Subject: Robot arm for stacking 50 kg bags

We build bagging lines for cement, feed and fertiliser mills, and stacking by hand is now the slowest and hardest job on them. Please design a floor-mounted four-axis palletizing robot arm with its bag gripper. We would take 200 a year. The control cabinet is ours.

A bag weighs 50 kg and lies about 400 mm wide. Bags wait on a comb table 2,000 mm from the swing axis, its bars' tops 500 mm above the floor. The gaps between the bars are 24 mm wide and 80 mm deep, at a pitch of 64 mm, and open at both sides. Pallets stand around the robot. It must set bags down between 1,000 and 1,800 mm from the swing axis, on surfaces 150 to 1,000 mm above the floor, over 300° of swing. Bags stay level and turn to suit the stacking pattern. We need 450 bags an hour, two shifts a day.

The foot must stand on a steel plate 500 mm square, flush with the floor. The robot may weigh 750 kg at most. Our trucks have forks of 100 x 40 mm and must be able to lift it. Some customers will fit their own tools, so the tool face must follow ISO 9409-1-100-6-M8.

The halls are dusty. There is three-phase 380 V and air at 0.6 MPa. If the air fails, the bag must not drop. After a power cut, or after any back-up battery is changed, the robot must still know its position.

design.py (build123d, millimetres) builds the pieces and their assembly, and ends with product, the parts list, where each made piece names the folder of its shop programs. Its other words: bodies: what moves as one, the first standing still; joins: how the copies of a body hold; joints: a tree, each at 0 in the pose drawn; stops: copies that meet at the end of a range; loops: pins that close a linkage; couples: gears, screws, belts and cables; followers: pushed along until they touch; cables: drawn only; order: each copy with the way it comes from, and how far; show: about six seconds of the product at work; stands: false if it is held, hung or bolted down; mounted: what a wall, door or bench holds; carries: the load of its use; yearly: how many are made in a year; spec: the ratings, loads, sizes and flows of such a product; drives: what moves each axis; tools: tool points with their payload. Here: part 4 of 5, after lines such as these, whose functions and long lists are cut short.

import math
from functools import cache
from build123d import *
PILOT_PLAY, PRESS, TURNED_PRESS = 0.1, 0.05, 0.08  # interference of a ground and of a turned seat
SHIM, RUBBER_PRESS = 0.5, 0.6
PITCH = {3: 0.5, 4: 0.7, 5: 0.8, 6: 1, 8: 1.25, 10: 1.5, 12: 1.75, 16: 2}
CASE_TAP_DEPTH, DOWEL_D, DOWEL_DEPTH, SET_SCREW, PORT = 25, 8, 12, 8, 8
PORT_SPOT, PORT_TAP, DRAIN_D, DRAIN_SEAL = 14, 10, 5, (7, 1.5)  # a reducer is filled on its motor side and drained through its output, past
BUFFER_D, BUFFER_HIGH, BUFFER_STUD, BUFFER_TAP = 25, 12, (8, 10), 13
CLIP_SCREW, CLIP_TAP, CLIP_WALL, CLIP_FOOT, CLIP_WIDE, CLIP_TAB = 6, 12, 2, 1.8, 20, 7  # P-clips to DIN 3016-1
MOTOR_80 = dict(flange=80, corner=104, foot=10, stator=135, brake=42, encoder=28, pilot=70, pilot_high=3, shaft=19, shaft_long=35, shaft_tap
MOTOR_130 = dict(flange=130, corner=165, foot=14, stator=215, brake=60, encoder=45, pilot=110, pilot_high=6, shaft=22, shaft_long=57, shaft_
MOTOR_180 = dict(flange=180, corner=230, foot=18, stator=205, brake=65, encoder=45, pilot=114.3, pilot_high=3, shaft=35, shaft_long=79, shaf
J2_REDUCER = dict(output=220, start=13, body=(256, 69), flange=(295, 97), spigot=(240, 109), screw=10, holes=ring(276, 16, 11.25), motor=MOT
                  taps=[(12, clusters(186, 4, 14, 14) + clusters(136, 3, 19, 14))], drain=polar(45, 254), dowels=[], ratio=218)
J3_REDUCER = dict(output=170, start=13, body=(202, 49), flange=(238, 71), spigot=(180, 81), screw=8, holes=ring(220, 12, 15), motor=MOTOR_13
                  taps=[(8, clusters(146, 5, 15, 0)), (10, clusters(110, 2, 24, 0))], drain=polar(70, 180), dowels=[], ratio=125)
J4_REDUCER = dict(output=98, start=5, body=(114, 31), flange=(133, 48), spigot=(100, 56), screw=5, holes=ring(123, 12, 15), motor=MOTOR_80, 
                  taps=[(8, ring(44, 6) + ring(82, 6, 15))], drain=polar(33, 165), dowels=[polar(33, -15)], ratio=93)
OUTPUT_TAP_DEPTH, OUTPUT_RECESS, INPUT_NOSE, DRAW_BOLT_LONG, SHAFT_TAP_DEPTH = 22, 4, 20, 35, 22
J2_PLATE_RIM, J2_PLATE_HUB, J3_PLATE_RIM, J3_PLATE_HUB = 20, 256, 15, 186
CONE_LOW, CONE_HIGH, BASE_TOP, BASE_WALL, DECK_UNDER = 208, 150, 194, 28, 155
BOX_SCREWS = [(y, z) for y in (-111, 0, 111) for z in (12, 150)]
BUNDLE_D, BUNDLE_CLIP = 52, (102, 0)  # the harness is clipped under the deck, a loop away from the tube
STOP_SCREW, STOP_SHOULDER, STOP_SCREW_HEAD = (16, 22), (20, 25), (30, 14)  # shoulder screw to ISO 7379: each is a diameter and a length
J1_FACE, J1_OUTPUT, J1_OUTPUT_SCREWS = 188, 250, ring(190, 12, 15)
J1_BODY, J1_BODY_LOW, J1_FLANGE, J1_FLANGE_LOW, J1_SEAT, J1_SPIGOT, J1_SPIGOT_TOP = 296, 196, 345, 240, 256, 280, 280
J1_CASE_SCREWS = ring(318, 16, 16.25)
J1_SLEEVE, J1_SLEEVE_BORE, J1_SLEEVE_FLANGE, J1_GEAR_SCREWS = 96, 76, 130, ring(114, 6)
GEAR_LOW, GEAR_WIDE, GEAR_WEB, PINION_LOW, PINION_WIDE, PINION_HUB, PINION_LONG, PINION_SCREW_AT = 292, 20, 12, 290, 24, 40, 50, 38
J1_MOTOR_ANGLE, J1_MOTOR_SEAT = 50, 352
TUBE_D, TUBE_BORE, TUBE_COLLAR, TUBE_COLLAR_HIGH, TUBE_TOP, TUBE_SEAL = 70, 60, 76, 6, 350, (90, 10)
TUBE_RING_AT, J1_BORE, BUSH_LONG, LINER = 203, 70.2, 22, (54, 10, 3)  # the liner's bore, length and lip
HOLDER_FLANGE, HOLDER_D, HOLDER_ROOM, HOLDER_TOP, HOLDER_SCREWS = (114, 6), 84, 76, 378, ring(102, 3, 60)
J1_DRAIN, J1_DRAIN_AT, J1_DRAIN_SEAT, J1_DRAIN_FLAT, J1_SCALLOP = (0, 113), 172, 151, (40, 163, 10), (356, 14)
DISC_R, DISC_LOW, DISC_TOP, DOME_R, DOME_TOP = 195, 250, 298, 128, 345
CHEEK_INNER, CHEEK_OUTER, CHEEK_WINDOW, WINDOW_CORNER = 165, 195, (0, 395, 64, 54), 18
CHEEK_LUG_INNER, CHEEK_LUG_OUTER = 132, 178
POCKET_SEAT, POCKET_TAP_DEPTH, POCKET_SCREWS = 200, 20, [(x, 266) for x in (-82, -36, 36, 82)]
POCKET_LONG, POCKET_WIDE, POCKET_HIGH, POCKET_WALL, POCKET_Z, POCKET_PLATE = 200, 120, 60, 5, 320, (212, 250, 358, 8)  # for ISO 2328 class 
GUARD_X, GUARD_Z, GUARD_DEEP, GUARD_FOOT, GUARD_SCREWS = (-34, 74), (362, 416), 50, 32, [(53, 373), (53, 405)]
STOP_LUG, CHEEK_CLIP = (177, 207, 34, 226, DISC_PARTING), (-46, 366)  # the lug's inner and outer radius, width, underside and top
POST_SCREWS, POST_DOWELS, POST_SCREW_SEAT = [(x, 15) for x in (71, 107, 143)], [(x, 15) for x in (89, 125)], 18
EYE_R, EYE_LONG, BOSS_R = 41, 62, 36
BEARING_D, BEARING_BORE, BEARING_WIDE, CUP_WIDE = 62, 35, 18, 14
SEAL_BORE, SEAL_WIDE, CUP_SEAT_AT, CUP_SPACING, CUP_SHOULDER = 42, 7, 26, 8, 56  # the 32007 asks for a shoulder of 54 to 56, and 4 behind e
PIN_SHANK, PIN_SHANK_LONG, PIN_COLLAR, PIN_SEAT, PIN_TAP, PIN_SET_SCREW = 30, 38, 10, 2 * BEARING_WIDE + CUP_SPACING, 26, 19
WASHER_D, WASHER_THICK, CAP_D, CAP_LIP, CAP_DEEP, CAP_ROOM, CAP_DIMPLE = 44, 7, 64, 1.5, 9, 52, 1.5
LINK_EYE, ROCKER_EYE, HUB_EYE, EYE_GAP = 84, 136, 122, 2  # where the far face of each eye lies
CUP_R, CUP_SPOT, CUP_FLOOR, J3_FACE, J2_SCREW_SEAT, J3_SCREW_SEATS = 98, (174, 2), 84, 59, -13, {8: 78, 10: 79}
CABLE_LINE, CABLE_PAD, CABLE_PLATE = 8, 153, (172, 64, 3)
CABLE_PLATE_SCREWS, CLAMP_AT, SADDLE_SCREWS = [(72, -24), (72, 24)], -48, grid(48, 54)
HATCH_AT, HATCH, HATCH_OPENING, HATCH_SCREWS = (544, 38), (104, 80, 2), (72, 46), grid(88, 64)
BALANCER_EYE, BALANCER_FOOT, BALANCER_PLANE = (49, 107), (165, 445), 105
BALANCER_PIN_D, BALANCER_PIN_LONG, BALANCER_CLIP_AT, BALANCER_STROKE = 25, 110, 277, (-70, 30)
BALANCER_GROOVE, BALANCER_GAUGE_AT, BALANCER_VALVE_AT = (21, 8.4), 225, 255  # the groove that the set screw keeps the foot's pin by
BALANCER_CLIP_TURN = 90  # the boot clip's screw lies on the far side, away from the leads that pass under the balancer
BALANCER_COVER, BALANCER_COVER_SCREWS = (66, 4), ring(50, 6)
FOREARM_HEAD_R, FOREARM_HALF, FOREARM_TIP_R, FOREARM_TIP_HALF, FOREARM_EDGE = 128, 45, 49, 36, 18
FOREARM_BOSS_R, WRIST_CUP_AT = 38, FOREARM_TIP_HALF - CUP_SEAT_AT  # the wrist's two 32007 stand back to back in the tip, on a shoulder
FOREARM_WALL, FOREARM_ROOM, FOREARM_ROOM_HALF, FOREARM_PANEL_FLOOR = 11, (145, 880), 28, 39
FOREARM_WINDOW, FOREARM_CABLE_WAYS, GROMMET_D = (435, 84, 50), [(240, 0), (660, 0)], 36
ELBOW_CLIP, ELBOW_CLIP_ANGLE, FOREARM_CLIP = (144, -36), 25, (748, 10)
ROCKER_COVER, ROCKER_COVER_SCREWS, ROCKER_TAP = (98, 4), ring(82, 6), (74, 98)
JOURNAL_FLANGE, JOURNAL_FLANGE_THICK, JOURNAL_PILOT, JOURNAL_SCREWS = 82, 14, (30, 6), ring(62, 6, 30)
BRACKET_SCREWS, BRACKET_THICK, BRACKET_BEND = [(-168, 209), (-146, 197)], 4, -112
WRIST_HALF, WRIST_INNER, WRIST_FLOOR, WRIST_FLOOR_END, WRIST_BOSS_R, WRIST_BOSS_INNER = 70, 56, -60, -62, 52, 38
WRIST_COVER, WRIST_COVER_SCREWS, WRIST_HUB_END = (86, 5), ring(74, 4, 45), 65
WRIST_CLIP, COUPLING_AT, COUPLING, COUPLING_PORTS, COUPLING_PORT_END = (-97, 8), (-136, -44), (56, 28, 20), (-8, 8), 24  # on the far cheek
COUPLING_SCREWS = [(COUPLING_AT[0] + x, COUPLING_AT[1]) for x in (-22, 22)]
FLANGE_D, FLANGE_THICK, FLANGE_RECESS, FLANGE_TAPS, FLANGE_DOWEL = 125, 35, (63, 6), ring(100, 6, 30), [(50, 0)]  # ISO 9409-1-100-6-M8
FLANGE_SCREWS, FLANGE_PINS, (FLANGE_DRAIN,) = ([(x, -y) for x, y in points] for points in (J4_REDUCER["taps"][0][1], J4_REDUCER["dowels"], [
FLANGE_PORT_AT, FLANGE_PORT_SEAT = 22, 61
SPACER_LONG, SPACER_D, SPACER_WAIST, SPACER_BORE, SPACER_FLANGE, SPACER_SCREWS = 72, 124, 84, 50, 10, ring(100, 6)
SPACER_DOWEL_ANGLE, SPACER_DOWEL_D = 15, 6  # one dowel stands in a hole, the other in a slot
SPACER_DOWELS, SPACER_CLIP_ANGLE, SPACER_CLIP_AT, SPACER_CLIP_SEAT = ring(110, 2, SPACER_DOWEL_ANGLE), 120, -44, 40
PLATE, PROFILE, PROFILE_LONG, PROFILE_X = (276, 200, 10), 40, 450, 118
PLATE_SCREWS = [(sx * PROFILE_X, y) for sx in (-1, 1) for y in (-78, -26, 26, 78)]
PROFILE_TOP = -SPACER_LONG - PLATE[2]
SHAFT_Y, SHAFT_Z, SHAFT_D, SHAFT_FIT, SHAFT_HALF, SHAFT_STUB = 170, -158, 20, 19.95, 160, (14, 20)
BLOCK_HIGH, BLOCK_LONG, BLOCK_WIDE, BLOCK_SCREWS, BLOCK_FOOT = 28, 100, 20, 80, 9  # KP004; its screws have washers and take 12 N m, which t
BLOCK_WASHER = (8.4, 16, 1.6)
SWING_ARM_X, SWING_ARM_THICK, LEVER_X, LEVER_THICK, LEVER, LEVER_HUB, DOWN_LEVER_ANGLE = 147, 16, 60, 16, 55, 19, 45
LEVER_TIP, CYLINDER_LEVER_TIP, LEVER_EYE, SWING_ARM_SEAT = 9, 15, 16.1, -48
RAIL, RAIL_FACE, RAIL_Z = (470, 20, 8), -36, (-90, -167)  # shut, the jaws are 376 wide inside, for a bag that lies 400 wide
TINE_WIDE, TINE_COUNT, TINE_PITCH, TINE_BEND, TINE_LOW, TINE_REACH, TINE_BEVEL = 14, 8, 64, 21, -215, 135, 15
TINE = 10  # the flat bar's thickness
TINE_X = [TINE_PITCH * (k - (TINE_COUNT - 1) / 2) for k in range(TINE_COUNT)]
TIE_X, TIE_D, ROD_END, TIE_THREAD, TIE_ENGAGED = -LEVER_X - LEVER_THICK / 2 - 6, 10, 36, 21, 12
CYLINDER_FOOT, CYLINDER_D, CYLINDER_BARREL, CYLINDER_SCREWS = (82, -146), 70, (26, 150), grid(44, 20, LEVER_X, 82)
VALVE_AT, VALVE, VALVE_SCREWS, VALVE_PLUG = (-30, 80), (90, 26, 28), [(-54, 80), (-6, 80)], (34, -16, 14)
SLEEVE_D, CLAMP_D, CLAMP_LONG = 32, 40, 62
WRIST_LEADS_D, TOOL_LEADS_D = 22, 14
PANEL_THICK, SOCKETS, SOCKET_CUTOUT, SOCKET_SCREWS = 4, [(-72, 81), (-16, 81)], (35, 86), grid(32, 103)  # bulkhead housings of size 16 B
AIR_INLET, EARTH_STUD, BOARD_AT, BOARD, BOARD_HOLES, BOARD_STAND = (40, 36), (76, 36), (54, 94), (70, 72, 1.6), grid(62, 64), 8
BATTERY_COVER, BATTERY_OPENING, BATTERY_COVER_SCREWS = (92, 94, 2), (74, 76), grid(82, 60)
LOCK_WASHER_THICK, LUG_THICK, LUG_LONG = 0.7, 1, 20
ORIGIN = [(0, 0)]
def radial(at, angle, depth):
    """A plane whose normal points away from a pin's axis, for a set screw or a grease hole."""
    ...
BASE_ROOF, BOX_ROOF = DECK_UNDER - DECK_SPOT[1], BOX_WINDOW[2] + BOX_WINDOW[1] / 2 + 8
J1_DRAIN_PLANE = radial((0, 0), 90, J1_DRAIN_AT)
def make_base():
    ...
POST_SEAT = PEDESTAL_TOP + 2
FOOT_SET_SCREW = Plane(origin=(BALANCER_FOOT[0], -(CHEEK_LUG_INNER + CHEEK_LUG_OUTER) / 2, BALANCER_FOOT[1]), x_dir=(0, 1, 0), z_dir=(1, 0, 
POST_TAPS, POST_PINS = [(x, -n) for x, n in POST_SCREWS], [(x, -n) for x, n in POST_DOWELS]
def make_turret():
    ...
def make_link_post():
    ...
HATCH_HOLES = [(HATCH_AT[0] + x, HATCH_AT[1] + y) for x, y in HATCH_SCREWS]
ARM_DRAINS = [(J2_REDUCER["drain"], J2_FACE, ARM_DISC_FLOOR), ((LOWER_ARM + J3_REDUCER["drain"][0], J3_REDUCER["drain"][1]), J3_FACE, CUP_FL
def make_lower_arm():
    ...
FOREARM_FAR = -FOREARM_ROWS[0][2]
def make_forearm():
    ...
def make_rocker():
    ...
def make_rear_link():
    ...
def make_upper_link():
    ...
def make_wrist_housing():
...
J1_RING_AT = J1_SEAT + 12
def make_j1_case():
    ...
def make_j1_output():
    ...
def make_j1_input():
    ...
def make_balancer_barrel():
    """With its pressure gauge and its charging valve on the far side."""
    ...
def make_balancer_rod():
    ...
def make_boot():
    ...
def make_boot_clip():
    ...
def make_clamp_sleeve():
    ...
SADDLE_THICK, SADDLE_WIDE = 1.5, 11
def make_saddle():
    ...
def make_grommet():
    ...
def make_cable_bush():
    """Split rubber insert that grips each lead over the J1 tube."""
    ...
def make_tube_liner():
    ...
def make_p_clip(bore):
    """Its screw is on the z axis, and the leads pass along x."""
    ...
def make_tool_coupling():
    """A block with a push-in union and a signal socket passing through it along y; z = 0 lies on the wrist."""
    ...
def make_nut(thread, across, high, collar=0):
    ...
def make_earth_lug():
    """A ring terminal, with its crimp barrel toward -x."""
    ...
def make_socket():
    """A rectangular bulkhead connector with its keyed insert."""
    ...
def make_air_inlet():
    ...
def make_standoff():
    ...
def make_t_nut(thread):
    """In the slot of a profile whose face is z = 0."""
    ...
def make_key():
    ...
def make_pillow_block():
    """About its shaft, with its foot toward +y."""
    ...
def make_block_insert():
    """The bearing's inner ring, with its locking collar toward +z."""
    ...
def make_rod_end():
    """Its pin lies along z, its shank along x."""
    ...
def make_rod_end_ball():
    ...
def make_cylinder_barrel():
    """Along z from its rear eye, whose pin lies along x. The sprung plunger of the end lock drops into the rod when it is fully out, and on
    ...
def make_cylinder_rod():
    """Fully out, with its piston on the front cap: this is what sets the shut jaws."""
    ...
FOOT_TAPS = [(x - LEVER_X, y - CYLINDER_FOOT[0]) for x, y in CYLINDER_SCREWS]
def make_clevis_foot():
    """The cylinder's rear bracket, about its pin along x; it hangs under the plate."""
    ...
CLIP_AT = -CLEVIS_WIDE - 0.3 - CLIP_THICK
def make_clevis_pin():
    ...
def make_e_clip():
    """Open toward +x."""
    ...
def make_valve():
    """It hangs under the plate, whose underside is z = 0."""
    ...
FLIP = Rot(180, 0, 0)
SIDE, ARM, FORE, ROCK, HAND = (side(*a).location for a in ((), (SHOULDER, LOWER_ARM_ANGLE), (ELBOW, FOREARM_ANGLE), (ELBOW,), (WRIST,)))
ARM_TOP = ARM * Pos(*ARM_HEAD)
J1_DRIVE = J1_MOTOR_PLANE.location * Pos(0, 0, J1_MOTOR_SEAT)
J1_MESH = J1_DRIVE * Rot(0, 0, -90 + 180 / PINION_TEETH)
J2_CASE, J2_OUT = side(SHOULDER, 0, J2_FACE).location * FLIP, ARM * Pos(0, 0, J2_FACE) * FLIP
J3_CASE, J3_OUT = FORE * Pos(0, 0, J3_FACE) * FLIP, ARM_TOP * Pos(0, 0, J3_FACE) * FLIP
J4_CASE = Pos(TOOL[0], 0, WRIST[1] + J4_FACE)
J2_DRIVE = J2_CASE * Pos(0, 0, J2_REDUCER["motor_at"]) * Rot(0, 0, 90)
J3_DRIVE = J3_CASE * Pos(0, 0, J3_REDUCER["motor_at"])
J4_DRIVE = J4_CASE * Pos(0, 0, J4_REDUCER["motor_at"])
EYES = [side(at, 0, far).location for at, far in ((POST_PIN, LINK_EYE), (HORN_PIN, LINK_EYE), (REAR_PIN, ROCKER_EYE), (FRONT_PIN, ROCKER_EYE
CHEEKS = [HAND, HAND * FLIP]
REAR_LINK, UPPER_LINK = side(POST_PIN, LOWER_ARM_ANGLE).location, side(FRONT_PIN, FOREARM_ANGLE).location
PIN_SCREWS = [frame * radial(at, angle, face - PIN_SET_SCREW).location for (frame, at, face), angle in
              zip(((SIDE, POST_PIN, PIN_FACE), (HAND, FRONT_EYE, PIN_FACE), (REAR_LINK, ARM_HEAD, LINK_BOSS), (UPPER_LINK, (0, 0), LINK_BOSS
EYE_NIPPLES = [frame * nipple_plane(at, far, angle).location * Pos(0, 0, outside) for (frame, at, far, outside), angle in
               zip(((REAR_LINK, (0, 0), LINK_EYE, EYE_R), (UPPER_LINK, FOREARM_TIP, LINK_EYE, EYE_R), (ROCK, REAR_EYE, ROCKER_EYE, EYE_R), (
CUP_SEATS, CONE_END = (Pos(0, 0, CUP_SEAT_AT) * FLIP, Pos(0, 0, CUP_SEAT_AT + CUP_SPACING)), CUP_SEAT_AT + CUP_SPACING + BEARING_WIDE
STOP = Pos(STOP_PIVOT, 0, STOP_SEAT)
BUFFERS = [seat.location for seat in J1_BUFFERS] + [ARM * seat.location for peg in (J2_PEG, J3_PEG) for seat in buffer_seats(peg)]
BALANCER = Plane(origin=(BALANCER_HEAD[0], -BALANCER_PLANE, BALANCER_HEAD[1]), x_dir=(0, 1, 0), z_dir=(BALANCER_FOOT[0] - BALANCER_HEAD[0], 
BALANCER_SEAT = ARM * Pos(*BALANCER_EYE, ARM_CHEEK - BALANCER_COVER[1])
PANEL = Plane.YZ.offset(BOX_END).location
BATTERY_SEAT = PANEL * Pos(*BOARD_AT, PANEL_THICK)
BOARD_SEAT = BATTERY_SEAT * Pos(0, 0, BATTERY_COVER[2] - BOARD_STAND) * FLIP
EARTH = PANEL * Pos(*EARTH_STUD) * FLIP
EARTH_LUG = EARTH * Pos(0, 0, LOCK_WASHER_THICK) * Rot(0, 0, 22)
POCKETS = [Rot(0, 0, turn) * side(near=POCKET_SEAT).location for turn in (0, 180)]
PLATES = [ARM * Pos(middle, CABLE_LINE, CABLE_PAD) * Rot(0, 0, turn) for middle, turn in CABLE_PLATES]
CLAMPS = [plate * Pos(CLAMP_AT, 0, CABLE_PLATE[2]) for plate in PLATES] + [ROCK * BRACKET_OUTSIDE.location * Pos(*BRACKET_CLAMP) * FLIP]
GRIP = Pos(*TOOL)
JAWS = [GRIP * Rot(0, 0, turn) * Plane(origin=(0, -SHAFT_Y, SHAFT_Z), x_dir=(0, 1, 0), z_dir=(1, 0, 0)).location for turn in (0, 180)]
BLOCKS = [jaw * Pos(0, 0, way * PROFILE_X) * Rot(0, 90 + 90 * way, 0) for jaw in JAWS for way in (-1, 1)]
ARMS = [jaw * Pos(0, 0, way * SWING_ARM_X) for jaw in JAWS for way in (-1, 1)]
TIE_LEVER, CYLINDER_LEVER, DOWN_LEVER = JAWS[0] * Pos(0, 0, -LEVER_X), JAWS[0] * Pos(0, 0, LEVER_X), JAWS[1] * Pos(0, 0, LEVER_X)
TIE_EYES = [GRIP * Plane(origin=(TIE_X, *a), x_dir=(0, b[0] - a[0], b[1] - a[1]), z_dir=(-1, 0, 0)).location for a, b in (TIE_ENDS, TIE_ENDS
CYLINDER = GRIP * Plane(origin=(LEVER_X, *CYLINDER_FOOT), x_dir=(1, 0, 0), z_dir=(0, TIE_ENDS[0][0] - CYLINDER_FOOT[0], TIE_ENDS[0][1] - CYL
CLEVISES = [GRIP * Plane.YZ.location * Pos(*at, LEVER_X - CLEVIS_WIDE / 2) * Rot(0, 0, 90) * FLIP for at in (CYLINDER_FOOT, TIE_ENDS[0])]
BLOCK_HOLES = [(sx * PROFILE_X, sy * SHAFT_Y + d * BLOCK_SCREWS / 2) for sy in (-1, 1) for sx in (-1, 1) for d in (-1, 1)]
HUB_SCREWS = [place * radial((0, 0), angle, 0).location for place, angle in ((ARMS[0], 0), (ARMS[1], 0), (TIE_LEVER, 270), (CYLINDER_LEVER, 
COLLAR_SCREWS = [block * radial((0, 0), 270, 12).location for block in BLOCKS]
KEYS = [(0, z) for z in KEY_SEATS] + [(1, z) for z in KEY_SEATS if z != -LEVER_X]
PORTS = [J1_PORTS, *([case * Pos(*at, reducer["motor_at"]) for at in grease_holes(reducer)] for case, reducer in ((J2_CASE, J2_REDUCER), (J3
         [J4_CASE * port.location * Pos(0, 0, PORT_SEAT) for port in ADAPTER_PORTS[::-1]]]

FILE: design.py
DRAINS = [J1_DRAIN_PLANE.location * Pos(0, 0, J1_DRAIN_SEAT), *(ARM * Pos(*at, seat) for at, _, seat in ARM_DRAINS), GRIP * FLANGE_PORT.location * Pos(0, 0, FLANGE_PORT_SEAT)]
DRAIN_SEALS = [Pos(*J1_DRAIN, J1_FACE), *(ARM * Pos(*at, face) * FLIP for at, face, _ in ARM_DRAINS), GRIP * Pos(*FLANGE_DRAIN, FLANGE_FLOOR)]
TOOL_COUPLING = HAND * Pos(*COUPLING_AT, 1 - WRIST_HALF) * FLIP
CLIPS = [(Pos(*BUNDLE_CLIP, BASE_ROOF) * FLIP * Rot(0, 0, 90), BUNDLE_D),
         (SIDE * Pos(*CHEEK_CLIP, CHEEK_OUTER), SLEEVE_D), (FORE * Pos(*ELBOW_CLIP, FOREARM_FAR) * FLIP * Rot(0, 0, -ELBOW_CLIP_ANGLE), SLEEVE_D),
         (FORE * Pos(*FOREARM_CLIP, -FOREARM_PANEL_FLOOR) * FLIP, WRIST_LEADS_D), (HAND * Pos(*WRIST_CLIP, 1 - WRIST_HALF) * FLIP * Rot(0, 0, -90), WRIST_LEADS_D),
         (GRIP * SPACER_CLIP.location * Pos(0, 0, SPACER_CLIP_SEAT) * Rot(0, 0, -90), TOOL_LEADS_D)]


def at_each(frame, points, depth, piece, down=False):
    """Copies of a piece at points of a frame; down turns them over."""
    return [frame * Pos(x, y, depth) * (FLIP if down else Pos()) * piece for x, y in points]


if __name__ == "__main__":
    motor_130 = [make(MOTOR_130) for make in (make_motor_stator, make_motor_rotor, make_motor_brake, make_motor_encoder)]
    cup, cone, seal = make_bearing_cup(), make_bearing_cone(), Pos(0, 0, SEAL_WIDE) * FLIP * make_lip_seal(SEAL_BORE, BEARING_D, SEAL_WIDE)
    buffer, liner, drain_seal, harness_clip, lead_clip = make_buffer(), make_tube_liner(), make_face_o_ring(*DRAIN_SEAL), make_p_clip(SLEEVE_D), make_p_clip(WRIST_LEADS_D)
    link_pin, end_washer, pivot_cap, balancer_pin = make_link_pin(), make_end_washer(), make_pivot_cap(), make_balancer_pin()
    pocket_plate, pocket_tube, cable_plate, clamp_sleeve, saddle, nipple, plug = make_pocket_plate(), make_pocket_tube(), make_cable_plate(), make_clamp_sleeve(), make_saddle(), make_grease_nipple(), make_drain_plug()
    profile, jaw_shaft, swing_arm, rail, tine, key, packer = make_frame_profile(), make_jaw_shaft(), make_swing_arm(), make_tine_rail(), make_tine(), make_key(), make_block_packer()
    block, insert, rod_end, ball, socket = make_pillow_block(), make_block_insert(), make_rod_end(), make_rod_end_ball(), make_socket()
    tine_screw = make_button_screw(6, 16, 10.5, 3.3)
    pivot_shim, wrist_shim, tie_nut, clevis_pin, e_clip = make_flat_ring(11, 17, SHIM), make_flat_ring(50, 61.7, SHIM), make_nut(8, 13, 4), make_clevis_pin(), make_e_clip()
    assembly = Compound(children=[
        Pos() * make_base(),  # Base-1
        Pos() * make_cable_tube(),  # Cable tube-1
        *[place * liner for place in (Pos(0, 0, BASE_ROOF) * FLIP, Pos(0, 0, TUBE_TOP))],  # Tube liner
        Pos(0, 0, TUBE_RING_AT) * make_o_ring(J1_BORE),  # Tube O ring-1
        STOP * make_swing_stop(),  # Swing stop-1
        STOP * make_shoulder_screw(),  # Stop screw-1
        *[place * buffer for place in BUFFERS],  # Buffer
        PANEL * make_connector_plate(),  # Connector plate-1
        *at_each(PANEL, BOX_SCREWS, PANEL_THICK, cap_screw(5, 12)),  # Connector plate screw
        PANEL * Pos(*SOCKETS[0], PANEL_THICK) * socket,  # Power socket-1
        PANEL * Pos(*SOCKETS[1], PANEL_THICK) * socket,  # Signal socket-1
        *[s for at in SOCKETS for s in at_each(PANEL * Pos(*at), SOCKET_SCREWS, PANEL_THICK + 4, cap_screw(4, 8))],  # Socket screw
        PANEL * Pos(*AIR_INLET, PANEL_THICK) * make_air_inlet(),  # Air inlet-1
        PANEL * Pos(*AIR_INLET, -4) * make_nut(14, 17, 4),  # Air inlet nut-1
        PANEL * Pos(*EARTH_STUD, PANEL_THICK) * cap_screw(6, 12),  # Earth screw-1
        EARTH * make_flat_ring(6.4, 11, LOCK_WASHER_THICK),  # Earth washer-1
        EARTH_LUG * make_earth_lug(),  # Earth lug-1
        EARTH_LUG * Pos(0, 0, LUG_THICK) * make_nut(6, 10, 5.2),  # Earth nut-1
        BATTERY_SEAT * make_battery_cover(),  # Battery cover-1
        *at_each(BATTERY_SEAT, BATTERY_COVER_SCREWS, BATTERY_COVER[2], cap_screw(4, 6)),  # Battery cover screw
        *at_each(BATTERY_SEAT, BOARD_HOLES, BATTERY_COVER[2], make_standoff(), True),  # Standoff
        BOARD_SEAT * make_battery_board(),  # Battery board-1
        *at_each(BOARD_SEAT, BOARD_HOLES, BOARD[2], cap_screw(3, 6)),  # Board screw
        Pos() * make_j1_output(),  # J1 reducer output-1
        Pos() * make_j1_case(),  # J1 reducer case-1
        Rot(0, 0, J1_MOTOR_ANGLE) * make_j1_input(),  # J1 reducer input-1
        Pos(0, 0, J1_RING_AT) * make_o_ring(J1_SPIGOT),  # J1 O ring-1
        *at_each(Pos(), J1_OUTPUT_SCREWS, DECK_UNDER, cap_screw(12, 55), True),  # J1 output screw
        *at_each(Pos(), J1_CASE_SCREWS, J1_FLANGE_LOW, cap_screw(10, 35), True),  # J1 case screw
        Pos(0, 0, GEAR_LOW) * Rot(0, 0, J1_MOTOR_ANGLE) * make_centre_gear(),  # Centre gear-1
        *at_each(Rot(0, 0, J1_MOTOR_ANGLE), J1_GEAR_SCREWS, GEAR_LOW + GEAR_WEB, cap_screw(8, 25)),  # Centre gear screw
        J1_MESH * Pos(0, 0, PINION_LOW - J1_MOTOR_SEAT) * make_pinion(),  # Pinion-1
        J1_MESH * radial((0, 0), 90, PINION_LOW + PINION_SCREW_AT - J1_MOTOR_SEAT).location * Pos(0, 0, MOTOR_130["shaft"] / 2 + 7.99) * set_screw(6, 8),  # Pinion set screw-1
        J1_DRIVE * make_face_o_ring(*MOTOR_130["seal"]),  # J1 flange O ring-1
        J1_DRIVE * motor_130[0],  # J1 motor stator-1
        J1_MESH * motor_130[1],  # J1 motor rotor-1
        J1_DRIVE * motor_130[2],  # J1 motor brake-1
        J1_DRIVE * motor_130[3],  # J1 motor encoder-1
        *at_each(J1_DRIVE, MOTOR_130["holes"], MOTOR_130["foot"], cap_screw(8, 30)),  # J1 motor screw
        Pos() * make_turret(),  # Turret-1
        Pos(0, 0, DOME_TOP) * FLIP * make_lip_seal(TUBE_D, *TUBE_SEAL),  # Tube seal-1
        Pos() * make_cable_holder(),  # Cable holder-1
        *at_each(Pos(), HOLDER_SCREWS, DOME_TOP + HOLDER_FLANGE[1], cap_screw(5, 16)),  # Holder screw
        Pos(0, 0, HOLDER_TOP) * make_cable_bush(),  # Cable bush-1
        *[place * pocket_plate for place in POCKETS],  # Pocket plate
        *[place * Pos(0, POCKET_Z, POCKET_PLATE[3] + POCKET_WIDE / 2) * Rot(90, 0, 0) * pocket_tube for place in POCKETS],  # Pocket tube
        *[s for place in POCKETS for s in at_each(place, POCKET_SCREWS, POCKET_PLATE[3], cap_screw(10, 25))],  # Pocket screw
        SIDE * Pos(0, 0, CHEEK_OUTER) * make_cable_guard(),  # Cable guard-1
        *at_each(SIDE, GUARD_SCREWS, CHEEK_OUTER + GUARD_THICK, cap_screw(6, 16)),  # Guard screw
        SIDE * make_link_post(),  # Link post-1
        *at_each(Pos(), POST_TAPS, POST_SEAT + POST_SCREW_SEAT, cap_screw(10, 35)),  # Post screw
        *at_each(Pos(), POST_PINS, POST_SEAT - DOWEL_DEPTH, make_dowel(2 * DOWEL_DEPTH)),  # Post dowel
        J2_CASE * make_reducer_case(J2_REDUCER),  # J2 reducer case-1
        J2_OUT * make_reducer_output(J2_REDUCER),  # J2 reducer output-1
        J2_CASE * Rot(0, 0, 90) * make_input_gear(J2_REDUCER),  # J2 reducer input-1
        J2_CASE * draw_bolt(J2_REDUCER),  # J2 input screw-1
        J2_CASE * Pos(0, 0, ring_at(J2_REDUCER)) * make_o_ring(J2_REDUCER["spigot"][0]),  # J2 O ring-1
        J2_CASE * make_j2_motor_plate(),  # J2 motor plate-1
        *at_each(J2_CASE, J2_REDUCER["holes"], J2_REDUCER["flange"][1] + J2_PLATE_RIM, cap_screw(10, 70)),  # J2 case screw
        J2_DRIVE * make_face_o_ring(*MOTOR_180["seal"]),  # J2 flange O ring-1
        J2_DRIVE * make_motor_stator(MOTOR_180),  # J2 motor stator-1
        J2_DRIVE * make_motor_rotor(MOTOR_180),  # J2 motor rotor-1
        J2_DRIVE * make_motor_brake(MOTOR_180),  # J2 motor brake-1
        J2_DRIVE * make_motor_encoder(MOTOR_180),  # J2 motor encoder-1
        *at_each(J2_DRIVE, MOTOR_180["holes"], MOTOR_180["foot"], cap_screw(12, 35)),  # J2 motor screw
        ARM * make_lower_arm(),  # Lower arm-1
        *at_each(ARM, J2_REDUCER["taps"][0][1], J2_SCREW_SEAT, cap_screw(12, 35)),  # J2 output screw
        BALANCER * make_balancer_barrel(),  # Balancer barrel-1
        BALANCER * make_balancer_rod(),  # Balancer rod-1
        BALANCER * make_boot(),  # Balancer boot-1
        BALANCER * Pos(0, 0, BALANCER_CLIP_AT) * Rot(0, 0, BALANCER_CLIP_TURN) * make_boot_clip(),  # Boot clip-1
        *[place * balancer_pin for place in (BALANCER_SEAT, SIDE * Pos(*BALANCER_FOOT, CHEEK_LUG_OUTER))],  # Balancer pin
        FOOT_SET_SCREW.location * Pos(0, 0, BALANCER_GROOVE[0] / 2 + 16) * set_screw(8, 16),  # Balancer set screw-1
        BALANCER_SEAT * make_balancer_cover(),  # Balancer cover-1
        *at_each(BALANCER_SEAT, BALANCER_COVER_SCREWS, BALANCER_COVER[1], flat_screw(4, 12)),  # Balancer cover screw
        ARM * Pos(*HATCH_AT, CABLE_PAD) * make_arm_hatch(),  # Arm hatch-1
        *at_each(ARM, HATCH_HOLES, CABLE_PAD + HATCH[2], cap_screw(5, 10)),  # Hatch screw
        *[place * cable_plate for place in PLATES],  # Cable plate
        *[s for place in PLATES for s in at_each(place, CABLE_PLATE_SCREWS, CABLE_PLATE[2], cap_screw(5, 12))],  # Cable plate screw
        *[place * Pos(0, 0, CLAMP_D / 2) * Rot(0, 90, 0) * clamp_sleeve for place in CLAMPS],  # Clamp sleeve
        *[s for place in CLAMPS for s in at_each(place, [(x, 0) for x, _ in SADDLE_SCREWS[::2]], 0, saddle)],  # Saddle
        *[s for place in CLAMPS for s in at_each(place, SADDLE_SCREWS, SADDLE_THICK, cap_screw(5, 12))],  # Saddle screw
        *at_each(CLAMPS[2], SADDLE_SCREWS, -BRACKET_THICK, make_nut(5, 8, 4.7, 1.5), True),  # Saddle nut
        FORE * make_forearm(),  # Forearm-1
        *at_each(FORE, FOREARM_CABLE_WAYS, -FOREARM_PANEL_FLOOR, make_grommet(), True),  # Grommet
        J3_CASE * make_reducer_case(J3_REDUCER),  # J3 reducer case-1
        J3_OUT * make_reducer_output(J3_REDUCER),  # J3 reducer output-1
        J3_CASE * make_input_gear(J3_REDUCER),  # J3 reducer input-1
        J3_CASE * draw_bolt(J3_REDUCER),  # J3 input screw-1
        J3_CASE * Pos(0, 0, ring_at(J3_REDUCER)) * make_o_ring(J3_REDUCER["spigot"][0]),  # J3 O ring-1
        J3_CASE * make_j3_motor_plate(),  # J3 motor plate-1
        *at_each(J3_CASE, J3_REDUCER["holes"], J3_REDUCER["flange"][1] + J3_PLATE_RIM, cap_screw(8, 60)),  # J3 case screw
        J3_DRIVE * make_face_o_ring(*MOTOR_130["seal"]),  # J3 flange O ring-1
        J3_DRIVE * motor_130[0],  # J3 motor stator-1
        J3_DRIVE * motor_130[1],  # J3 motor rotor-1
        J3_DRIVE * motor_130[2],  # J3 motor brake-1
        J3_DRIVE * motor_130[3],  # J3 motor encoder-1
        *at_each(J3_DRIVE, MOTOR_130["holes"], MOTOR_130["foot"], cap_screw(8, 25)),  # J3 motor screw
        *at_each(ARM_TOP, J3_REDUCER["taps"][0][1], J3_SCREW_SEATS[8], cap_screw(8, 35)),  # J3 outer screw
        *at_each(ARM_TOP, J3_REDUCER["taps"][1][1], J3_SCREW_SEATS[10], cap_screw(10, 40)),  # J3 inner screw
        ARM_TOP * Pos(0, 0, CUP_FLOOR) * make_rocker_journal(),  # Rocker journal-1
        *at_each(ARM_TOP, JOURNAL_SCREWS, CUP_FLOOR + JOURNAL_FLANGE_THICK, cap_screw(8, 30)),  # Journal screw
        ROCK * make_rocker(),  # Rocker-1
        EYES[4] * Pos(0, 0, EYE_LONG) * make_rocker_cover(),  # Rocker cover-1
        *at_each(EYES[4], ROCKER_COVER_SCREWS, EYE_LONG + ROCKER_COVER[1], flat_screw(4, 12)),  # Rocker cover screw
        ROCK * make_rocker_bracket(),  # Rocker bracket-1
        *at_each(ROCK, BRACKET_SCREWS, BRACKET_SEAT + BRACKET_THICK, cap_screw(6, 16)),  # Bracket screw
        REAR_LINK * make_rear_link(),  # Rear link-1
        UPPER_LINK * make_upper_link(),  # Upper link-1
        *[eye * Pos(0, 0, -EYE_GAP) * link_pin for eye in EYES[:4]],  # Link pin
        *[place * Pos(0, 0, (PIN_SHANK + PRESS) / 2 + 16) * set_screw(8, 16) for place in PIN_SCREWS],  # Pin set screw
        *[eye * seat * cup for eye in EYES for seat in CUP_SEATS],  # Bearing cup
        *[eye * seat * cone for eye in EYES for seat in CUP_SEATS],  # Bearing cone
        *[eye * seal for eye in EYES],  # Lip seal
        *[eye * Pos(0, 0, PIN_END - EYE_GAP) * pivot_shim for eye in EYES],  # Pivot shim
        *[eye * Pos(0, 0, CONE_END) * end_washer for eye in EYES],  # End washer
        *[eye * Pos(0, 0, CONE_END + WASHER_THICK) * flat_screw(10, 30) for eye in EYES],  # Pin screw
        *[eye * Pos(0, 0, EYE_LONG) * pivot_cap for eye in EYES[:4]],  # Pivot cap
        HAND * make_wrist_housing(),  # Wrist housing-1
        HAND * make_wrist_shaft(),  # Wrist shaft-1
        HAND * make_wrist_spacer(),  # Wrist spacer-1
        *[cheek * Pos(0, 0, FOREARM_TIP_HALF) * FLIP * seal for cheek in CHEEKS],  # Lip seal
        *[cheek * Pos(0, 0, WRIST_CUP_AT) * cup for cheek in CHEEKS],  # Bearing cup
        *[cheek * Pos(0, 0, WRIST_CUP_AT) * cone for cheek in CHEEKS],  # Bearing cone
        HAND * Pos(0, 0, WRIST_SHAFT_END) * pivot_shim,  # Pivot shim-6
        HAND * Pos(0, 0, WRIST_WASHER_AT) * end_washer,  # End washer-6
        HAND * Pos(0, 0, WRIST_HUB_END) * flat_screw(10, 30),  # Pin screw-6
        *[cheek * Pos(0, 0, WRIST_HUB_END) * wrist_shim for cheek in CHEEKS],  # Wrist shim
        CHEEKS[0] * Pos(0, 0, WRIST_HALF) * make_wrist_cover(),  # Wrist cover-1
        CHEEKS[1] * Pos(0, 0, WRIST_HALF) * make_nipple_cover(),  # Nipple cover-1
        *[s for cheek in CHEEKS for s in at_each(cheek, WRIST_COVER_SCREWS, WRIST_HALF + WRIST_COVER[1], flat_screw(4, 12))],  # Wrist cover screw
        J4_CASE * make_j4_adapter(),  # J4 adapter-1
        J4_CASE * make_reducer_case(J4_REDUCER),  # J4 reducer case-1
        J4_CASE * make_reducer_output(J4_REDUCER),  # J4 reducer output-1
        J4_CASE * make_input_gear(J4_REDUCER),  # J4 reducer input-1
        J4_CASE * draw_bolt(J4_REDUCER),  # J4 input screw-1
        J4_CASE * Pos(0, 0, ring_at(J4_REDUCER)) * make_o_ring(J4_REDUCER["spigot"][0]),  # J4 O ring-1
        *at_each(J4_CASE, J4_REDUCER["holes"], J4_REDUCER["body"][1], cap_screw(5, 60), True),  # J4 case screw
        J4_DRIVE * make_face_o_ring(*MOTOR_80["seal"]),  # J4 flange O ring-1
        J4_DRIVE * make_motor_stator(MOTOR_80),  # J4 motor stator-1
        J4_DRIVE * make_motor_rotor(MOTOR_80),  # J4 motor rotor-1

        J4_DRIVE * make_motor_brake(MOTOR_80),  # J4 motor brake-1
        J4_DRIVE * make_motor_encoder(MOTOR_80),  # J4 motor encoder-1
        *at_each(J4_DRIVE, MOTOR_80["holes"], MOTOR_80["foot"], cap_screw(5, 20)),  # J4 motor screw
        *[fill * nipple for fill, _ in PORTS],  # Grease nipple
        *[place * nipple for place in EYE_NIPPLES],  # Grease nipple
        *at_each(CHEEKS[1], ORIGIN, WRIST_HALF + WRIST_COVER[1], nipple),  # Grease nipple
        *[vent * plug for _, vent in PORTS],  # Drain plug
        *[drain * plug for drain in DRAINS[:3]],  # Drain plug
        DRAINS[3] * plug,  # Flange plug-1
        *[place * drain_seal for place in DRAIN_SEALS],  # Drain O ring
        CLIPS[0][0] * make_p_clip(BUNDLE_D),  # Bundle clip-1
        *[place * harness_clip for place, _ in CLIPS[1:3]],  # Harness clip
        *[place * lead_clip for place, _ in CLIPS[3:5]],  # Lead clip
        CLIPS[5][0] * make_p_clip(TOOL_LEADS_D),  # Tool clip-1
        *[place * Pos(0, 0, CLIP_FOOT) * cap_screw(CLIP_SCREW, 12) for place, _ in CLIPS],  # Clip screw
        TOOL_COUPLING * make_tool_coupling(),  # Tool coupling-1
        *at_each(HAND, COUPLING_SCREWS, 1 - WRIST_HALF - COUPLING[2], cap_screw(5, 30), True),  # Coupling screw
        GRIP * make_tool_flange(),  # Tool flange-1
        *at_each(GRIP, FLANGE_SCREWS, FLANGE_SCREW_SEAT, cap_screw(8, 35), True),  # Flange screw
        *at_each(GRIP, FLANGE_PINS, FLANGE_FLOOR - DOWEL_DEPTH, make_dowel(2 * DOWEL_DEPTH)),  # Flange dowel
        *at_each(GRIP, FLANGE_DOWEL, DOWEL_DEPTH, make_dowel(20), True),  # Tool dowel
        *at_each(GRIP, SPACER_DOWELS, PROFILE_TOP, make_dowel(PLATE[2] + SPACER_FLANGE, SPACER_DOWEL_D)),  # Plate dowel
        GRIP * make_gripper_spacer(),  # Gripper spacer-1
        *at_each(GRIP, FLANGE_TAPS, -SPACER_FLANGE, cap_screw(8, 25), True),  # Gripper screw
        *at_each(GRIP, SPACER_SCREWS, SPACER_FLANGE - SPACER_LONG, cap_screw(8, 20)),  # Spacer screw
        GRIP * Pos(0, 0, PROFILE_TOP) * make_gripper_plate(),  # Gripper plate-1
        *[GRIP * Pos(way * PROFILE_X, 0, PROFILE_TOP - PROFILE / 2) * Rot(90, 0, 0) * profile for way in (-1, 1)],  # Frame profile
        *at_each(GRIP, PLATE_SCREWS, PROFILE_TOP, make_t_nut(6)),  # Frame nut
        *at_each(GRIP, BLOCK_HOLES, PROFILE_TOP - PROFILE, make_t_nut(8), True),  # Block nut
        *at_each(GRIP, PLATE_SCREWS, -SPACER_LONG, cap_screw(6, 22)),  # Frame screw
        *at_each(GRIP, BLOCK_HOLES, SHAFT_Z + BLOCK_HIGH - BLOCK_FOOT, make_flat_ring(*BLOCK_WASHER), True),  # Block washer
        *at_each(GRIP, BLOCK_HOLES, SHAFT_Z + BLOCK_HIGH - BLOCK_FOOT - BLOCK_WASHER[2], cap_screw(8, 30), True),  # Block screw
        *[place * Pos(0, BLOCK_HIGH) * Rot(-90, 0, 0) * packer for place in BLOCKS],  # Block packer
        *[place * block for place in BLOCKS],  # Pillow block
        *[place * insert for place in BLOCKS],  # Pillow block insert
        *[place * Pos(0, 0, SHAFT_FIT / 2 + 8) * set_screw(6, 8) for place in COLLAR_SCREWS],  # Collar set screw
        *[jaw * jaw_shaft for jaw in JAWS],  # Jaw shaft
        *[JAWS[jaw] * Pos(0, 0, z) * key for jaw, z in KEYS],  # Key
        *[place * swing_arm for place in ARMS],  # Swing arm
        TIE_LEVER * make_tie_lever(),  # Tie lever-1
        CYLINDER_LEVER * make_cylinder_lever(),  # Cylinder lever-1
        DOWN_LEVER * make_down_lever(),  # Down lever-1
        *[place * Pos(0, 0, SHAFT_FIT / 2 + 8) * set_screw(6, 8) for place in HUB_SCREWS],  # Hub set screw
        *[jaw * Pos(RAIL_FACE, z) * ACROSS.location * rail for jaw in JAWS for z in RAIL_Z],  # Tine rail
        *[s for place in ARMS for s in at_each(place * ACROSS.location, [(0, z) for z in RAIL_Z], SWING_ARM_SEAT, cap_screw(6, 20), True)],  # Rail screw
        *[jaw * Pos(0, 0, x) * tine for jaw in JAWS for x in TINE_X],  # Tine
        *[s for jaw in JAWS for s in at_each(jaw * ACROSS.location, [(x, z) for x in TINE_X for z in RAIL_Z], TINE_BACK + TINE, tine_screw)],  # Tine screw
        TIE_EYES[0] * Pos(TIE_LONG / 2) * Rot(0, 90, 0) * make_tie_rod(),  # Tie rod-1
        *[place * Pos(ROD_END) * Rot(0, 90, 0) * tie_nut for place in TIE_EYES],  # Tie nut
        *[place * rod_end for place in TIE_EYES],  # Rod end
        *[place * ball for place in TIE_EYES],  # Rod end ball
        *[place * Pos(0, 0, 6) * cap_screw(8, 25) for place in TIE_EYES],  # Rod end screw
        CYLINDER * make_cylinder_barrel(),  # Cylinder barrel-1
        CYLINDER * make_cylinder_rod(),  # Cylinder rod-1
        GRIP * Pos(LEVER_X, *CYLINDER_FOOT) * make_clevis_foot(),  # Clevis foot-1
        *at_each(GRIP, CYLINDER_SCREWS, -SPACER_LONG, cap_screw(6, 16)),  # Clevis foot screw
        *[place * clevis_pin for place in CLEVISES],  # Clevis pin
        *[place * Pos(0, 0, CLIP_AT) * e_clip for place in CLEVISES],  # Clevis clip
        GRIP * Pos(*VALVE_AT, PROFILE_TOP) * make_valve(),  # Valve-1
        *at_each(GRIP, VALVE_SCREWS, PROFILE_TOP - VALVE[2], cap_screw(4, 35), True),  # Valve screw
    ])


YELLOW, BLACK, RED, MOTOR_BLACK, STEEL = "#f6b62a paint", "#1c1c1e paint", "#c8372d paint", "#18181a paint", "zinc steel"
IRON, DUCTILE, CAST_ALUMINIUM, ALUMINIUM, C45, ALLOY, MILD, STAINLESS = ("cast iron", "ductile iron", "aluminium A356", "aluminium 6061-T6", "steel C45", "alloy steel 42CrMo4", "mild steel S235", "stainless steel 304")
S355 = "structural steel S355"
MADE = {
    (IRON, YELLOW): ["Base", "Link post", "Rocker"],
    (DUCTILE, YELLOW): ["Turret", "Lower arm", "Rear link", "Upper link"],
    (CAST_ALUMINIUM, YELLOW): ["Forearm", "Wrist housing"],
    (ALUMINIUM, YELLOW): ["J4 adapter", "Rocker cover", "Balancer cover", "Wrist cover", "Nipple cover"],
    (C45, YELLOW): ["J2 motor plate", "J3 motor plate"],
    (ALLOY, YELLOW): ["Balancer pin", "Rocker journal"],
    (ALLOY, "steel"): ["Link pin", "Wrist shaft", "Centre gear", "Pinion"],
    (C45, "blackened steel"): ["Tool flange", "Pivot cap", "End washer", "Wrist spacer", "Swing stop"],
    (MILD, STEEL): ["Cable tube", "Tie rod"],
    (S355, STEEL): ["Tie lever", "Cylinder lever", "Down lever"],
    (MILD, BLACK): ["Connector plate", "Battery cover", "Pocket plate", "Pocket tube", "Cable plate", "Arm hatch"],
    (S355, BLACK): ["Cable guard", "Rocker bracket"],
    (ALUMINIUM, "aluminium"): ["Gripper spacer", "Gripper plate", "Block packer", "Cable holder"],
    ("aluminium 6063-T6", "aluminium"): ["Frame profile"],
    (ALUMINIUM, RED): ["Swing arm"],
    (STAINLESS, "stainless steel"): ["Jaw shaft", "Tine rail", "Tine"],
    ("FR4", "green plastic"): ["Battery board"],
}
STANDARD = {  # socket screws are of class 12.9; they and the set screws go in with medium threadlocker
    "ISO4762 M3x6": ["Board screw"], "ISO4762 M4x6": ["Battery cover screw"], "ISO4762 M4x8": ["Socket screw"], "ISO4762 M4x35": ["Valve screw"], "ISO4762 M5x10": ["Hatch screw"],
    "ISO4762 M5x12": ["Connector plate screw", "Cable plate screw", "Saddle screw"], "ISO4762 M5x16": ["Holder screw"], "ISO4762 M5x20": ["J4 motor screw"], "ISO4762 M5x30": ["Coupling screw"],
    "ISO4762 M6x12": ["Earth screw", "Clip screw"], "ISO4762 M6x35": ["J4 input screw"], "ISO7380 M6x16": ["Tine screw"],
    "ISO4762 M6x16": ["Guard screw", "Bracket screw", "Clevis foot screw"], "ISO4762 M6x20": ["Rail screw"], "ISO4762 M6x22": ["Frame screw"],
    "ISO4762 M8x20": ["Spacer screw"], "ISO4762 M8x25": ["Centre gear screw", "J3 motor screw", "Gripper screw", "Rod end screw"], "ISO4762 M8x30": ["J1 motor screw", "Journal screw", "Block screw"],
    "ISO4762 M8x35": ["Flange screw", "J3 input screw"], "ISO4762 M8x60": ["J3 case screw"], "ISO4762 M10x25": ["Pocket screw"], "ISO4762 M10x35": ["J1 case screw", "Post screw", "J2 input screw"],
    "ISO4762 M10x70": ["J2 case screw"], "ISO4762 M12x35": ["J2 motor screw"], "ISO4762 M12x55": ["J1 output screw"], "ISO10642 M10x30": ["Pin screw"],
    "ISO4026 M6x8": ["Pinion set screw", "Collar set screw", "Hub set screw"], "ISO4026 M8x16": ["Pin set screw", "Balancer set screw"], "STANDOFF M3x8": ["Standoff"],
    "ISO2338 8x24": ["Post dowel", "Flange dowel"], "ISO2338 8x20": ["Tool dowel"], "ISO2338 6x20": ["Plate dowel"], "ISO7089 M8": ["Block washer"],
    "ISO4032 M6": ["Earth nut"], "ISO7040 M5": ["Saddle nut"], "ISO4035 M8": ["Tie nut"], "DIN6799 12": ["Clevis clip"],
}
PAINTED_OVER = {"ISO4762 M12x35": ["J2 output screw"], "ISO4762 M8x35": ["J3 outer screw"], "ISO4762 M10x40": ["J3 inner screw"], "ISO4762 M5x60": ["J4 case screw"],
                "ISO10642 M4x12": ["Balancer cover screw", "Rocker cover screw", "Wrist cover screw"]}


def thread(diameter, start, end, male=False, pitch=None):
    return {"male": male, "d": diameter, "pitch": pitch or PITCH[diameter], "from": list(start), "to": list(end)}


def tapped(points, diameter, start, end):
    return [thread(diameter, (x, y, start), (x, y, end)) for x, y in points]


def bought(name, finish, grams, material="steel", threads=()):
    return {"bought": name, "finish": finish, "material": material, "grams": grams, **({"threads": list(threads)} if threads else {})}


def servo(joint, name, brake, grams, size):
    name = f"{joint} AC servo motor {name}, with shaft seal, thermal protector, 24 V spring-applied brake of {brake} N m and 23-bit absolute encoder"
    shaft_end = tapped(ORIGIN, size["shaft_tap"], -size["shaft_long"], SHAFT_TAP_DEPTH - size["shaft_long"])
    return {f"{joint} motor {part}": bought(name, finish, weight, threads=shaft_end if part == "rotor" else ())
            for part, finish, weight in zip(MOTOR_PARTS, (MOTOR_BLACK, "steel", MOTOR_BLACK, "black plastic"), grams)}


def gearbox(joint, name, grams, finish, output_threads, input_threads=()):
    return {f"{joint} reducer {part}": bought(f"{joint} {name}", look, weight, threads=threads)
            for part, look, weight, threads in zip(REDUCER_PARTS, (finish, "steel", "steel"), grams, ((), output_threads, input_threads))}


def output_taps(reducer):
    return [t for diameter, points in reducer["taps"] for t in tapped([(x, -y) for x, y in points], diameter, 0, OUTPUT_TAP_DEPTH)]


MOTOR_PARTS, REDUCER_PARTS = ("stator", "rotor", "brake", "encoder"), ("case", "output", "input")
GAS_SPRING = "nitrogen gas spring 70 x 100 stroke, 15 kN at 150 bar, with spherical eyes, pressure gauge and a charging and bleed valve; delivered empty"
AIR_CYLINDER = "pneumatic cylinder 63 x 40 with a spring-applied end lock of 2,140 N at full extension, cushioned, with speed controllers, rod clevis, a reed switch for the open jaws and an inductive switch on the lock's plunger"
TAPER_BEARING, PILLOW_BLOCK, ROD_END_NAME = "taper roller bearing 32007, 35 x 62 x 18", "pillow block bearing KP004, 20 bore", "rod end M8, female"
BOUGHT = {
    **servo("J1", "3 kW 380 V 14.3 N m, 130 flange", 16, (10500, 3500, 2300, 500), MOTOR_130), **servo("J2", "4 kW 380 V 19.1 N m, 180 flange", 24.5, (18000, 7000, 4200, 500), MOTOR_180),
    **servo("J3", "3 kW 380 V 14.3 N m, 130 flange", 24.5, (10500, 3500, 2300, 500), MOTOR_130), **servo("J4", "1 kW 380 V 3.18 N m, 80 flange", 4.9, (2400, 800, 700, 200), MOTOR_80),
    **gearbox("J1", "hollow cycloidal reducer, size 200C, 34.86:1", (15000, 30000, 3000), YELLOW, tapped(J1_OUTPUT_SCREWS, 12, J1_FACE, J1_FACE + 26), tapped(J1_GEAR_SCREWS, 8, GEAR_LOW, GEAR_LOW - 15)),
    **gearbox("J2", "cycloidal reducer, size 380N, 218:1", (14000, 29000, 1000), "steel", output_taps(J2_REDUCER)),
    **gearbox("J3", "cycloidal reducer, size 160N, 125:1", (8600, 12000, 500), "steel", output_taps(J3_REDUCER)),
    **gearbox("J4", "cycloidal reducer, 245 N m, 93:1", (1400, 2400, 200), YELLOW, output_taps(J4_REDUCER)),
    **{f"{joint} O ring": bought(f"O-ring NBR {bore - 5} x 3", "black rubber", round(bore / 40), "rubber NBR") for joint, bore in (("J1", J1_SPIGOT), ("J2", 240), ("J3", 180), ("J4", 100), ("Tube", TUBE_D))},
    **{f"J{k} flange O ring": bought("O-ring NBR {} x {}".format(*servo_motor["seal"]), "black rubber", 1, "rubber NBR") for k, servo_motor in enumerate((MOTOR_130, MOTOR_180, MOTOR_130, MOTOR_80), 1)},
    "Pivot shim": bought("shim ring DIN 988 11 x 17 x 0.5", "steel", 0.5), "Wrist shim": bought("shim ring DIN 988 50 x 62 x 0.5", "steel", 4),  # picked from 0.1 to 1 to set each pair's preload, and to close the wrist's covers on its shaft
    "Tube seal": bought("radial shaft seal 70 x 90 x 10", "black rubber", 35, "rubber NBR"), "Lip seal": bought("radial shaft seal 42 x 62 x 7", "black rubber", 16, "rubber NBR"),
    "Bearing cup": bought(TAPER_BEARING, "steel", 75), "Bearing cone": bought(TAPER_BEARING, "steel", 150),
    "Stop screw": bought("shoulder screw ISO 7379 20 x 25, M16, class 12.9", "blackened steel", 160, threads=[thread(STOP_SCREW[0], (0, 0, 0), (0, 0, -STOP_SCREW[1]), True)]),
    "Buffer": bought("rubber stop buffer 25 x 12, 70 Shore A, on a steel stud M8 x 10", "black rubber", 16, "rubber NBR", [thread(BUFFER_STUD[0], (0, 0, 0), (0, 0, -BUFFER_STUD[1]), True)]),
    "Drain O ring": bought("O-ring NBR {} x {}".format(*DRAIN_SEAL), "black rubber", 0.1, "rubber NBR"), "Tube liner": bought("push-in cable protection bush 60 / 54", "black plastic", 9, "PA6"),
    **{name: bought(f"rubber-lined P-clip DIN 3016-1, {bore} x 20", "black rubber", bore, STAINLESS)
       for name, bore in (("Bundle clip", BUNDLE_D), ("Harness clip", SLEEVE_D), ("Lead clip", WRIST_LEADS_D), ("Tool clip", TOOL_LEADS_D))},
    "Tool coupling": bought("feed-through block with a push-in union 8 mm and an M12 socket of 8 poles 2 A", "black plastic", 90, "aluminium"),
    "Balancer barrel": bought(GAS_SPRING, BLACK, 4800), "Balancer rod": bought(GAS_SPRING, "chrome", 2900),
    "Balancer boot": bought("bellows boot 70 / 36", "black rubber", 70, "rubber NBR"), "Boot clip": {**bought("worm-drive hose clip 60-80", "stainless steel", 25, STAINLESS), "flexible": True},
    "Clamp sleeve": bought("split rubber cable sleeve 32 x 41", "black rubber", 35, "rubber EPDM"), "Saddle": bought("pipe saddle clip 40", "stainless steel", 18, STAINLESS),
    "Grommet": bought("cable grommet 36 x 30", "black rubber", 5, "rubber EPDM"), "Cable bush": bought("split multi-hole cable clamp insert 60", "black rubber", 65, "rubber NBR"),
    "Earth washer": bought("serrated lock washer DIN 6798 A 6.4", STEEL, 0.4, "spring steel"), "Earth lug": bought("crimp ring terminal M6, 4 mm2", "nickel", 2, "copper"),
    "Grease nipple": bought("grease nipple DIN 71412 A M8", STEEL, 5, threads=[thread(8, (0, 0, 0), (0, 0, -6), True)]),
    **{name: bought("screw plug M8 with captive seal", finish, 6, threads=[thread(8, (0, 0, 0), (0, 0, -8), True)]) for name, finish in (("Drain plug", YELLOW), ("Flange plug", "blackened steel"))},
    "Power socket": bought("heavy-duty bulkhead connector 16 B, 12 poles 500 V 40 A + 12 poles 10 A + PE", "dark grey paint", 260, "aluminium"),
    "Signal socket": bought("heavy-duty bulkhead connector 16 B, 40 poles 10 A", "dark grey paint", 240, "aluminium"),
    "Air inlet": bought("push-in bulkhead union 8 mm", "nickel", 25, "brass", [thread(14, (0, 0, 0), (0, 0, -20), True, 1)]),
    "Air inlet nut": bought("lock nut M14 x 1", "nickel", 4, "brass", [thread(14, (0, 0, 0), (0, 0, 4), False, 1)]),
    **{name: bought(f"T-slot nut M{size}, slot 8", STEEL, 12, threads=tapped(ORIGIN, size, -4.5, -11.5)) for name, size in (("Frame nut", 6), ("Block nut", 8))},
    "Key": bought("parallel key DIN 6885 A 6 x 6 x 22", "steel", 6), "Clevis pin": bought("grooved clevis pin 16 x 37", STEEL, 65),
    "Pillow block": bought(PILLOW_BLOCK, "aluminium", 150, "zinc"), "Pillow block insert": bought(PILLOW_BLOCK, "blackened steel", 90, threads=[thread(6, (0, -16, 12), (0, -10, 12))]),
    "Rod end": bought(ROD_END_NAME, STEEL, 35, threads=[thread(8, (ROD_END, 0, 0), (ROD_END - 17, 0, 0))]), "Rod end ball": bought(ROD_END_NAME, "steel", 10),
    "Cylinder barrel": bought(AIR_CYLINDER, "aluminium", 1150, "aluminium"),
    "Cylinder rod": bought(AIR_CYLINDER, "chrome", 800),
    "Clevis foot": bought("clevis foot with a 16 mm eye", STEEL, 560, threads=tapped(FOOT_TAPS, 6, PROFILE_TOP - CYLINDER_FOOT[1], PROFILE_TOP - CYLINDER_FOOT[1] - 8)),
    "Valve": bought("5/2 double-solenoid valve 24 V DC 3 W, with inlet check valve, silencers, push-in fittings and two sensor sockets", "aluminium", 220, "aluminium"),
}


def copies(name, count=1, first=1):
    return [f"{name}-{k}" for k in range(first, first + count)]


def one(*names):
    return [f"{name}-1" for name in names]


def motor(joint, *parts):
    return one(*[f"{joint} motor {part}" for part in parts or MOTOR_PARTS])


def housing(joint):
    """What stands still with a joint's motor and reducer case."""
    number = int(joint[1])
    return [*motor(joint, "stator", "brake", "encoder"), *copies(f"{joint} motor screw", 4), *one(f"{joint} reducer case", f"{joint} O ring", f"{joint} flange O ring"),
            *copies(f"{joint} case screw", 16 if number < 3 else 12), f"Grease nipple-{number}", f"Drain plug-{number}"]


def in_eye(k):
    return [*copies("Bearing cup", 2, 2 * k - 1), f"Lip seal-{k}", *([f"Pivot cap-{k}"] if k < 5 else [])]


def on_pin(k):
    return [*copies("Bearing cone", 2, 2 * k - 1), f"Pivot shim-{k}", f"End washer-{k}", f"Pin screw-{k}", *([f"Link pin-{k}", f"Pin set screw-{k}"] if k < 5 else [])]


def clamp(k):
    return [f"Clamp sleeve-{k}", *copies("Saddle", 2, 2 * k - 1), *copies("Saddle screw", 4, 4 * k - 3)]


CLIP_COPIES = [*one("Bundle clip"), *copies("Harness clip", 2), *copies("Lead clip", 2), *one("Tool clip")]


def clip(k):
    return [CLIP_COPIES[k - 1], f"Clip screw-{k}"]


def jaw(k):
    return [f"Jaw shaft-{k}", f"Rod end ball-{k}", f"Rod end screw-{k}", *copies("Key", 5 - k, 4 * k - 3), *copies("Hub set screw", 5 - k, 4 * k - 3),
            *[c for name, n in (("Swing arm", 2), ("Tine rail", 2), ("Pillow block insert", 2), ("Collar set screw", 2), ("Rail screw", 4), ("Tine", TINE_COUNT), ("Tine screw", 2 * TINE_COUNT)) for c in copies(name, n, n * (k - 1) + 1)]]


BODIES = {
    "base": one("Base"),
    "stop": one("Swing stop"),
    "turret": [*one("Turret", "Tube seal", "Cable guard", "Link post", "J2 motor plate", "Balancer set screw", "Cable holder", "Cable bush"), *copies("Holder screw", 3), *clip(2), *housing("J1"), *housing("J2"), *on_pin(1), "Balancer pin-2",
               *copies("Pocket plate", 2), *copies("Pocket tube", 2), *copies("Pocket screw", 8), *copies("Guard screw", 2), *copies("Post screw", 3), *copies("Post dowel", 2)],
    "J1 gear": [*one("J1 reducer input", "Centre gear"), *copies("Centre gear screw", 6)],
    "J1 rotor": one("J1 motor rotor", "Pinion", "Pinion set screw"),
    **{f"{joint} rotor": one(f"{joint} motor rotor", f"{joint} reducer input", f"{joint} input screw") for joint in ("J2", "J3", "J4")},
    "lower arm": [*one("Lower arm", "J2 reducer output", "J3 reducer output", "Rocker journal", "Balancer pin", "Balancer cover", "Arm hatch"), *copies("J2 output screw", 21), *copies("J3 outer screw", 15),
                  *copies("J3 inner screw", 6), *copies("Journal screw", 6), *copies("Balancer cover screw", 6), *copies("Hatch screw", 4), *copies("Cable plate", 2), *copies("Cable plate screw", 4), *clamp(1), *clamp(2), *on_pin(5),
                  *copies("Buffer", 4, 3), *copies("Drain plug", 2, 6), *copies("Drain O ring", 2, 2)],
    "balancer": one("Balancer barrel", "Balancer boot", "Boot clip"),
    "balancer rod": one("Balancer rod"),
    "rear link": [*one("Rear link"), "Grease nipple-5", *in_eye(1), *on_pin(3)],
    "rocker": [*one("Rocker", "Rocker cover", "Rocker bracket"), *copies("Rocker cover screw", 6), *copies("Bracket screw", 2), *copies("Grease nipple", 3, 7), *clamp(3), *copies("Saddle nut", 4), *in_eye(3), *in_eye(4), *in_eye(5)],
    "upper link": [*one("Upper link"), "Grease nipple-6", *in_eye(2), *on_pin(4)],
    "forearm": [*one("Forearm", "J3 motor plate"), *housing("J3"), *copies("Grommet", 2), *in_eye(6), "Lip seal-7", *clip(3), *clip(4)],
    "wrist": [*one("Wrist housing", "Wrist shaft", "Wrist spacer", "J4 adapter", "Wrist cover", "Nipple cover", "Tool coupling"), "Grease nipple-10", *copies("Coupling screw", 2), *clip(5),
              *housing("J4"), *on_pin(2), *on_pin(6), *copies("Wrist shim", 2), *copies("Wrist cover screw", 8)],
    "gripper": [*one("Tool flange", "J4 reducer output", "Gripper spacer", "Gripper plate", "Clevis foot", "Clevis pin", "Clevis clip", "Valve"), *copies("Flange screw", 12), *copies("Gripper screw", 6), *copies("Spacer screw", 6),
                *one("Flange dowel", "Tool dowel", "Flange plug"), "Drain O ring-4", *copies("Plate dowel", 2), *copies("Block washer", 8), *clip(6),
                *copies("Frame profile", 2), *copies("Frame nut", 8), *copies("Block nut", 8), *copies("Block packer", 4), *copies("Frame screw", 8), *copies("Block screw", 8), *copies("Pillow block", 4), *copies("Clevis foot screw", 4), *copies("Valve screw", 2)],
    "near jaw": [*jaw(1), *one("Tie lever", "Cylinder lever")],
    "far jaw": [*jaw(2), *one("Down lever")],
    "tie": [*one("Tie rod"), *copies("Tie nut", 2), *copies("Rod end", 2)],
    "cylinder": one("Cylinder barrel"),
    "cylinder rod": [*one("Cylinder rod"), "Clevis pin-2", "Clevis clip-2"],
}

NEAR, FAR, ABOVE, BELOW, REAR, FRONT = [0, -1, 0], [0, 1, 0], [0, 0, 1], [0, 0, -1], [1, 0, 0], [-1, 0, 0]


def point(frame, x=0, y=0, z=0):
    return list((frame * Pos(x, y, z)).position)


def way(frame, x=0, y=0, z=1):
    return list((frame * Pos(x, y, z)).position - frame.position)


def hinge(name, on, moves, at, axis, limits=None, **more):
    return {"name": name, "type": "hinge", "on": on, "moves": moves, "at": at, "axis": axis, **({"range": limits} if limits else {}), **more}
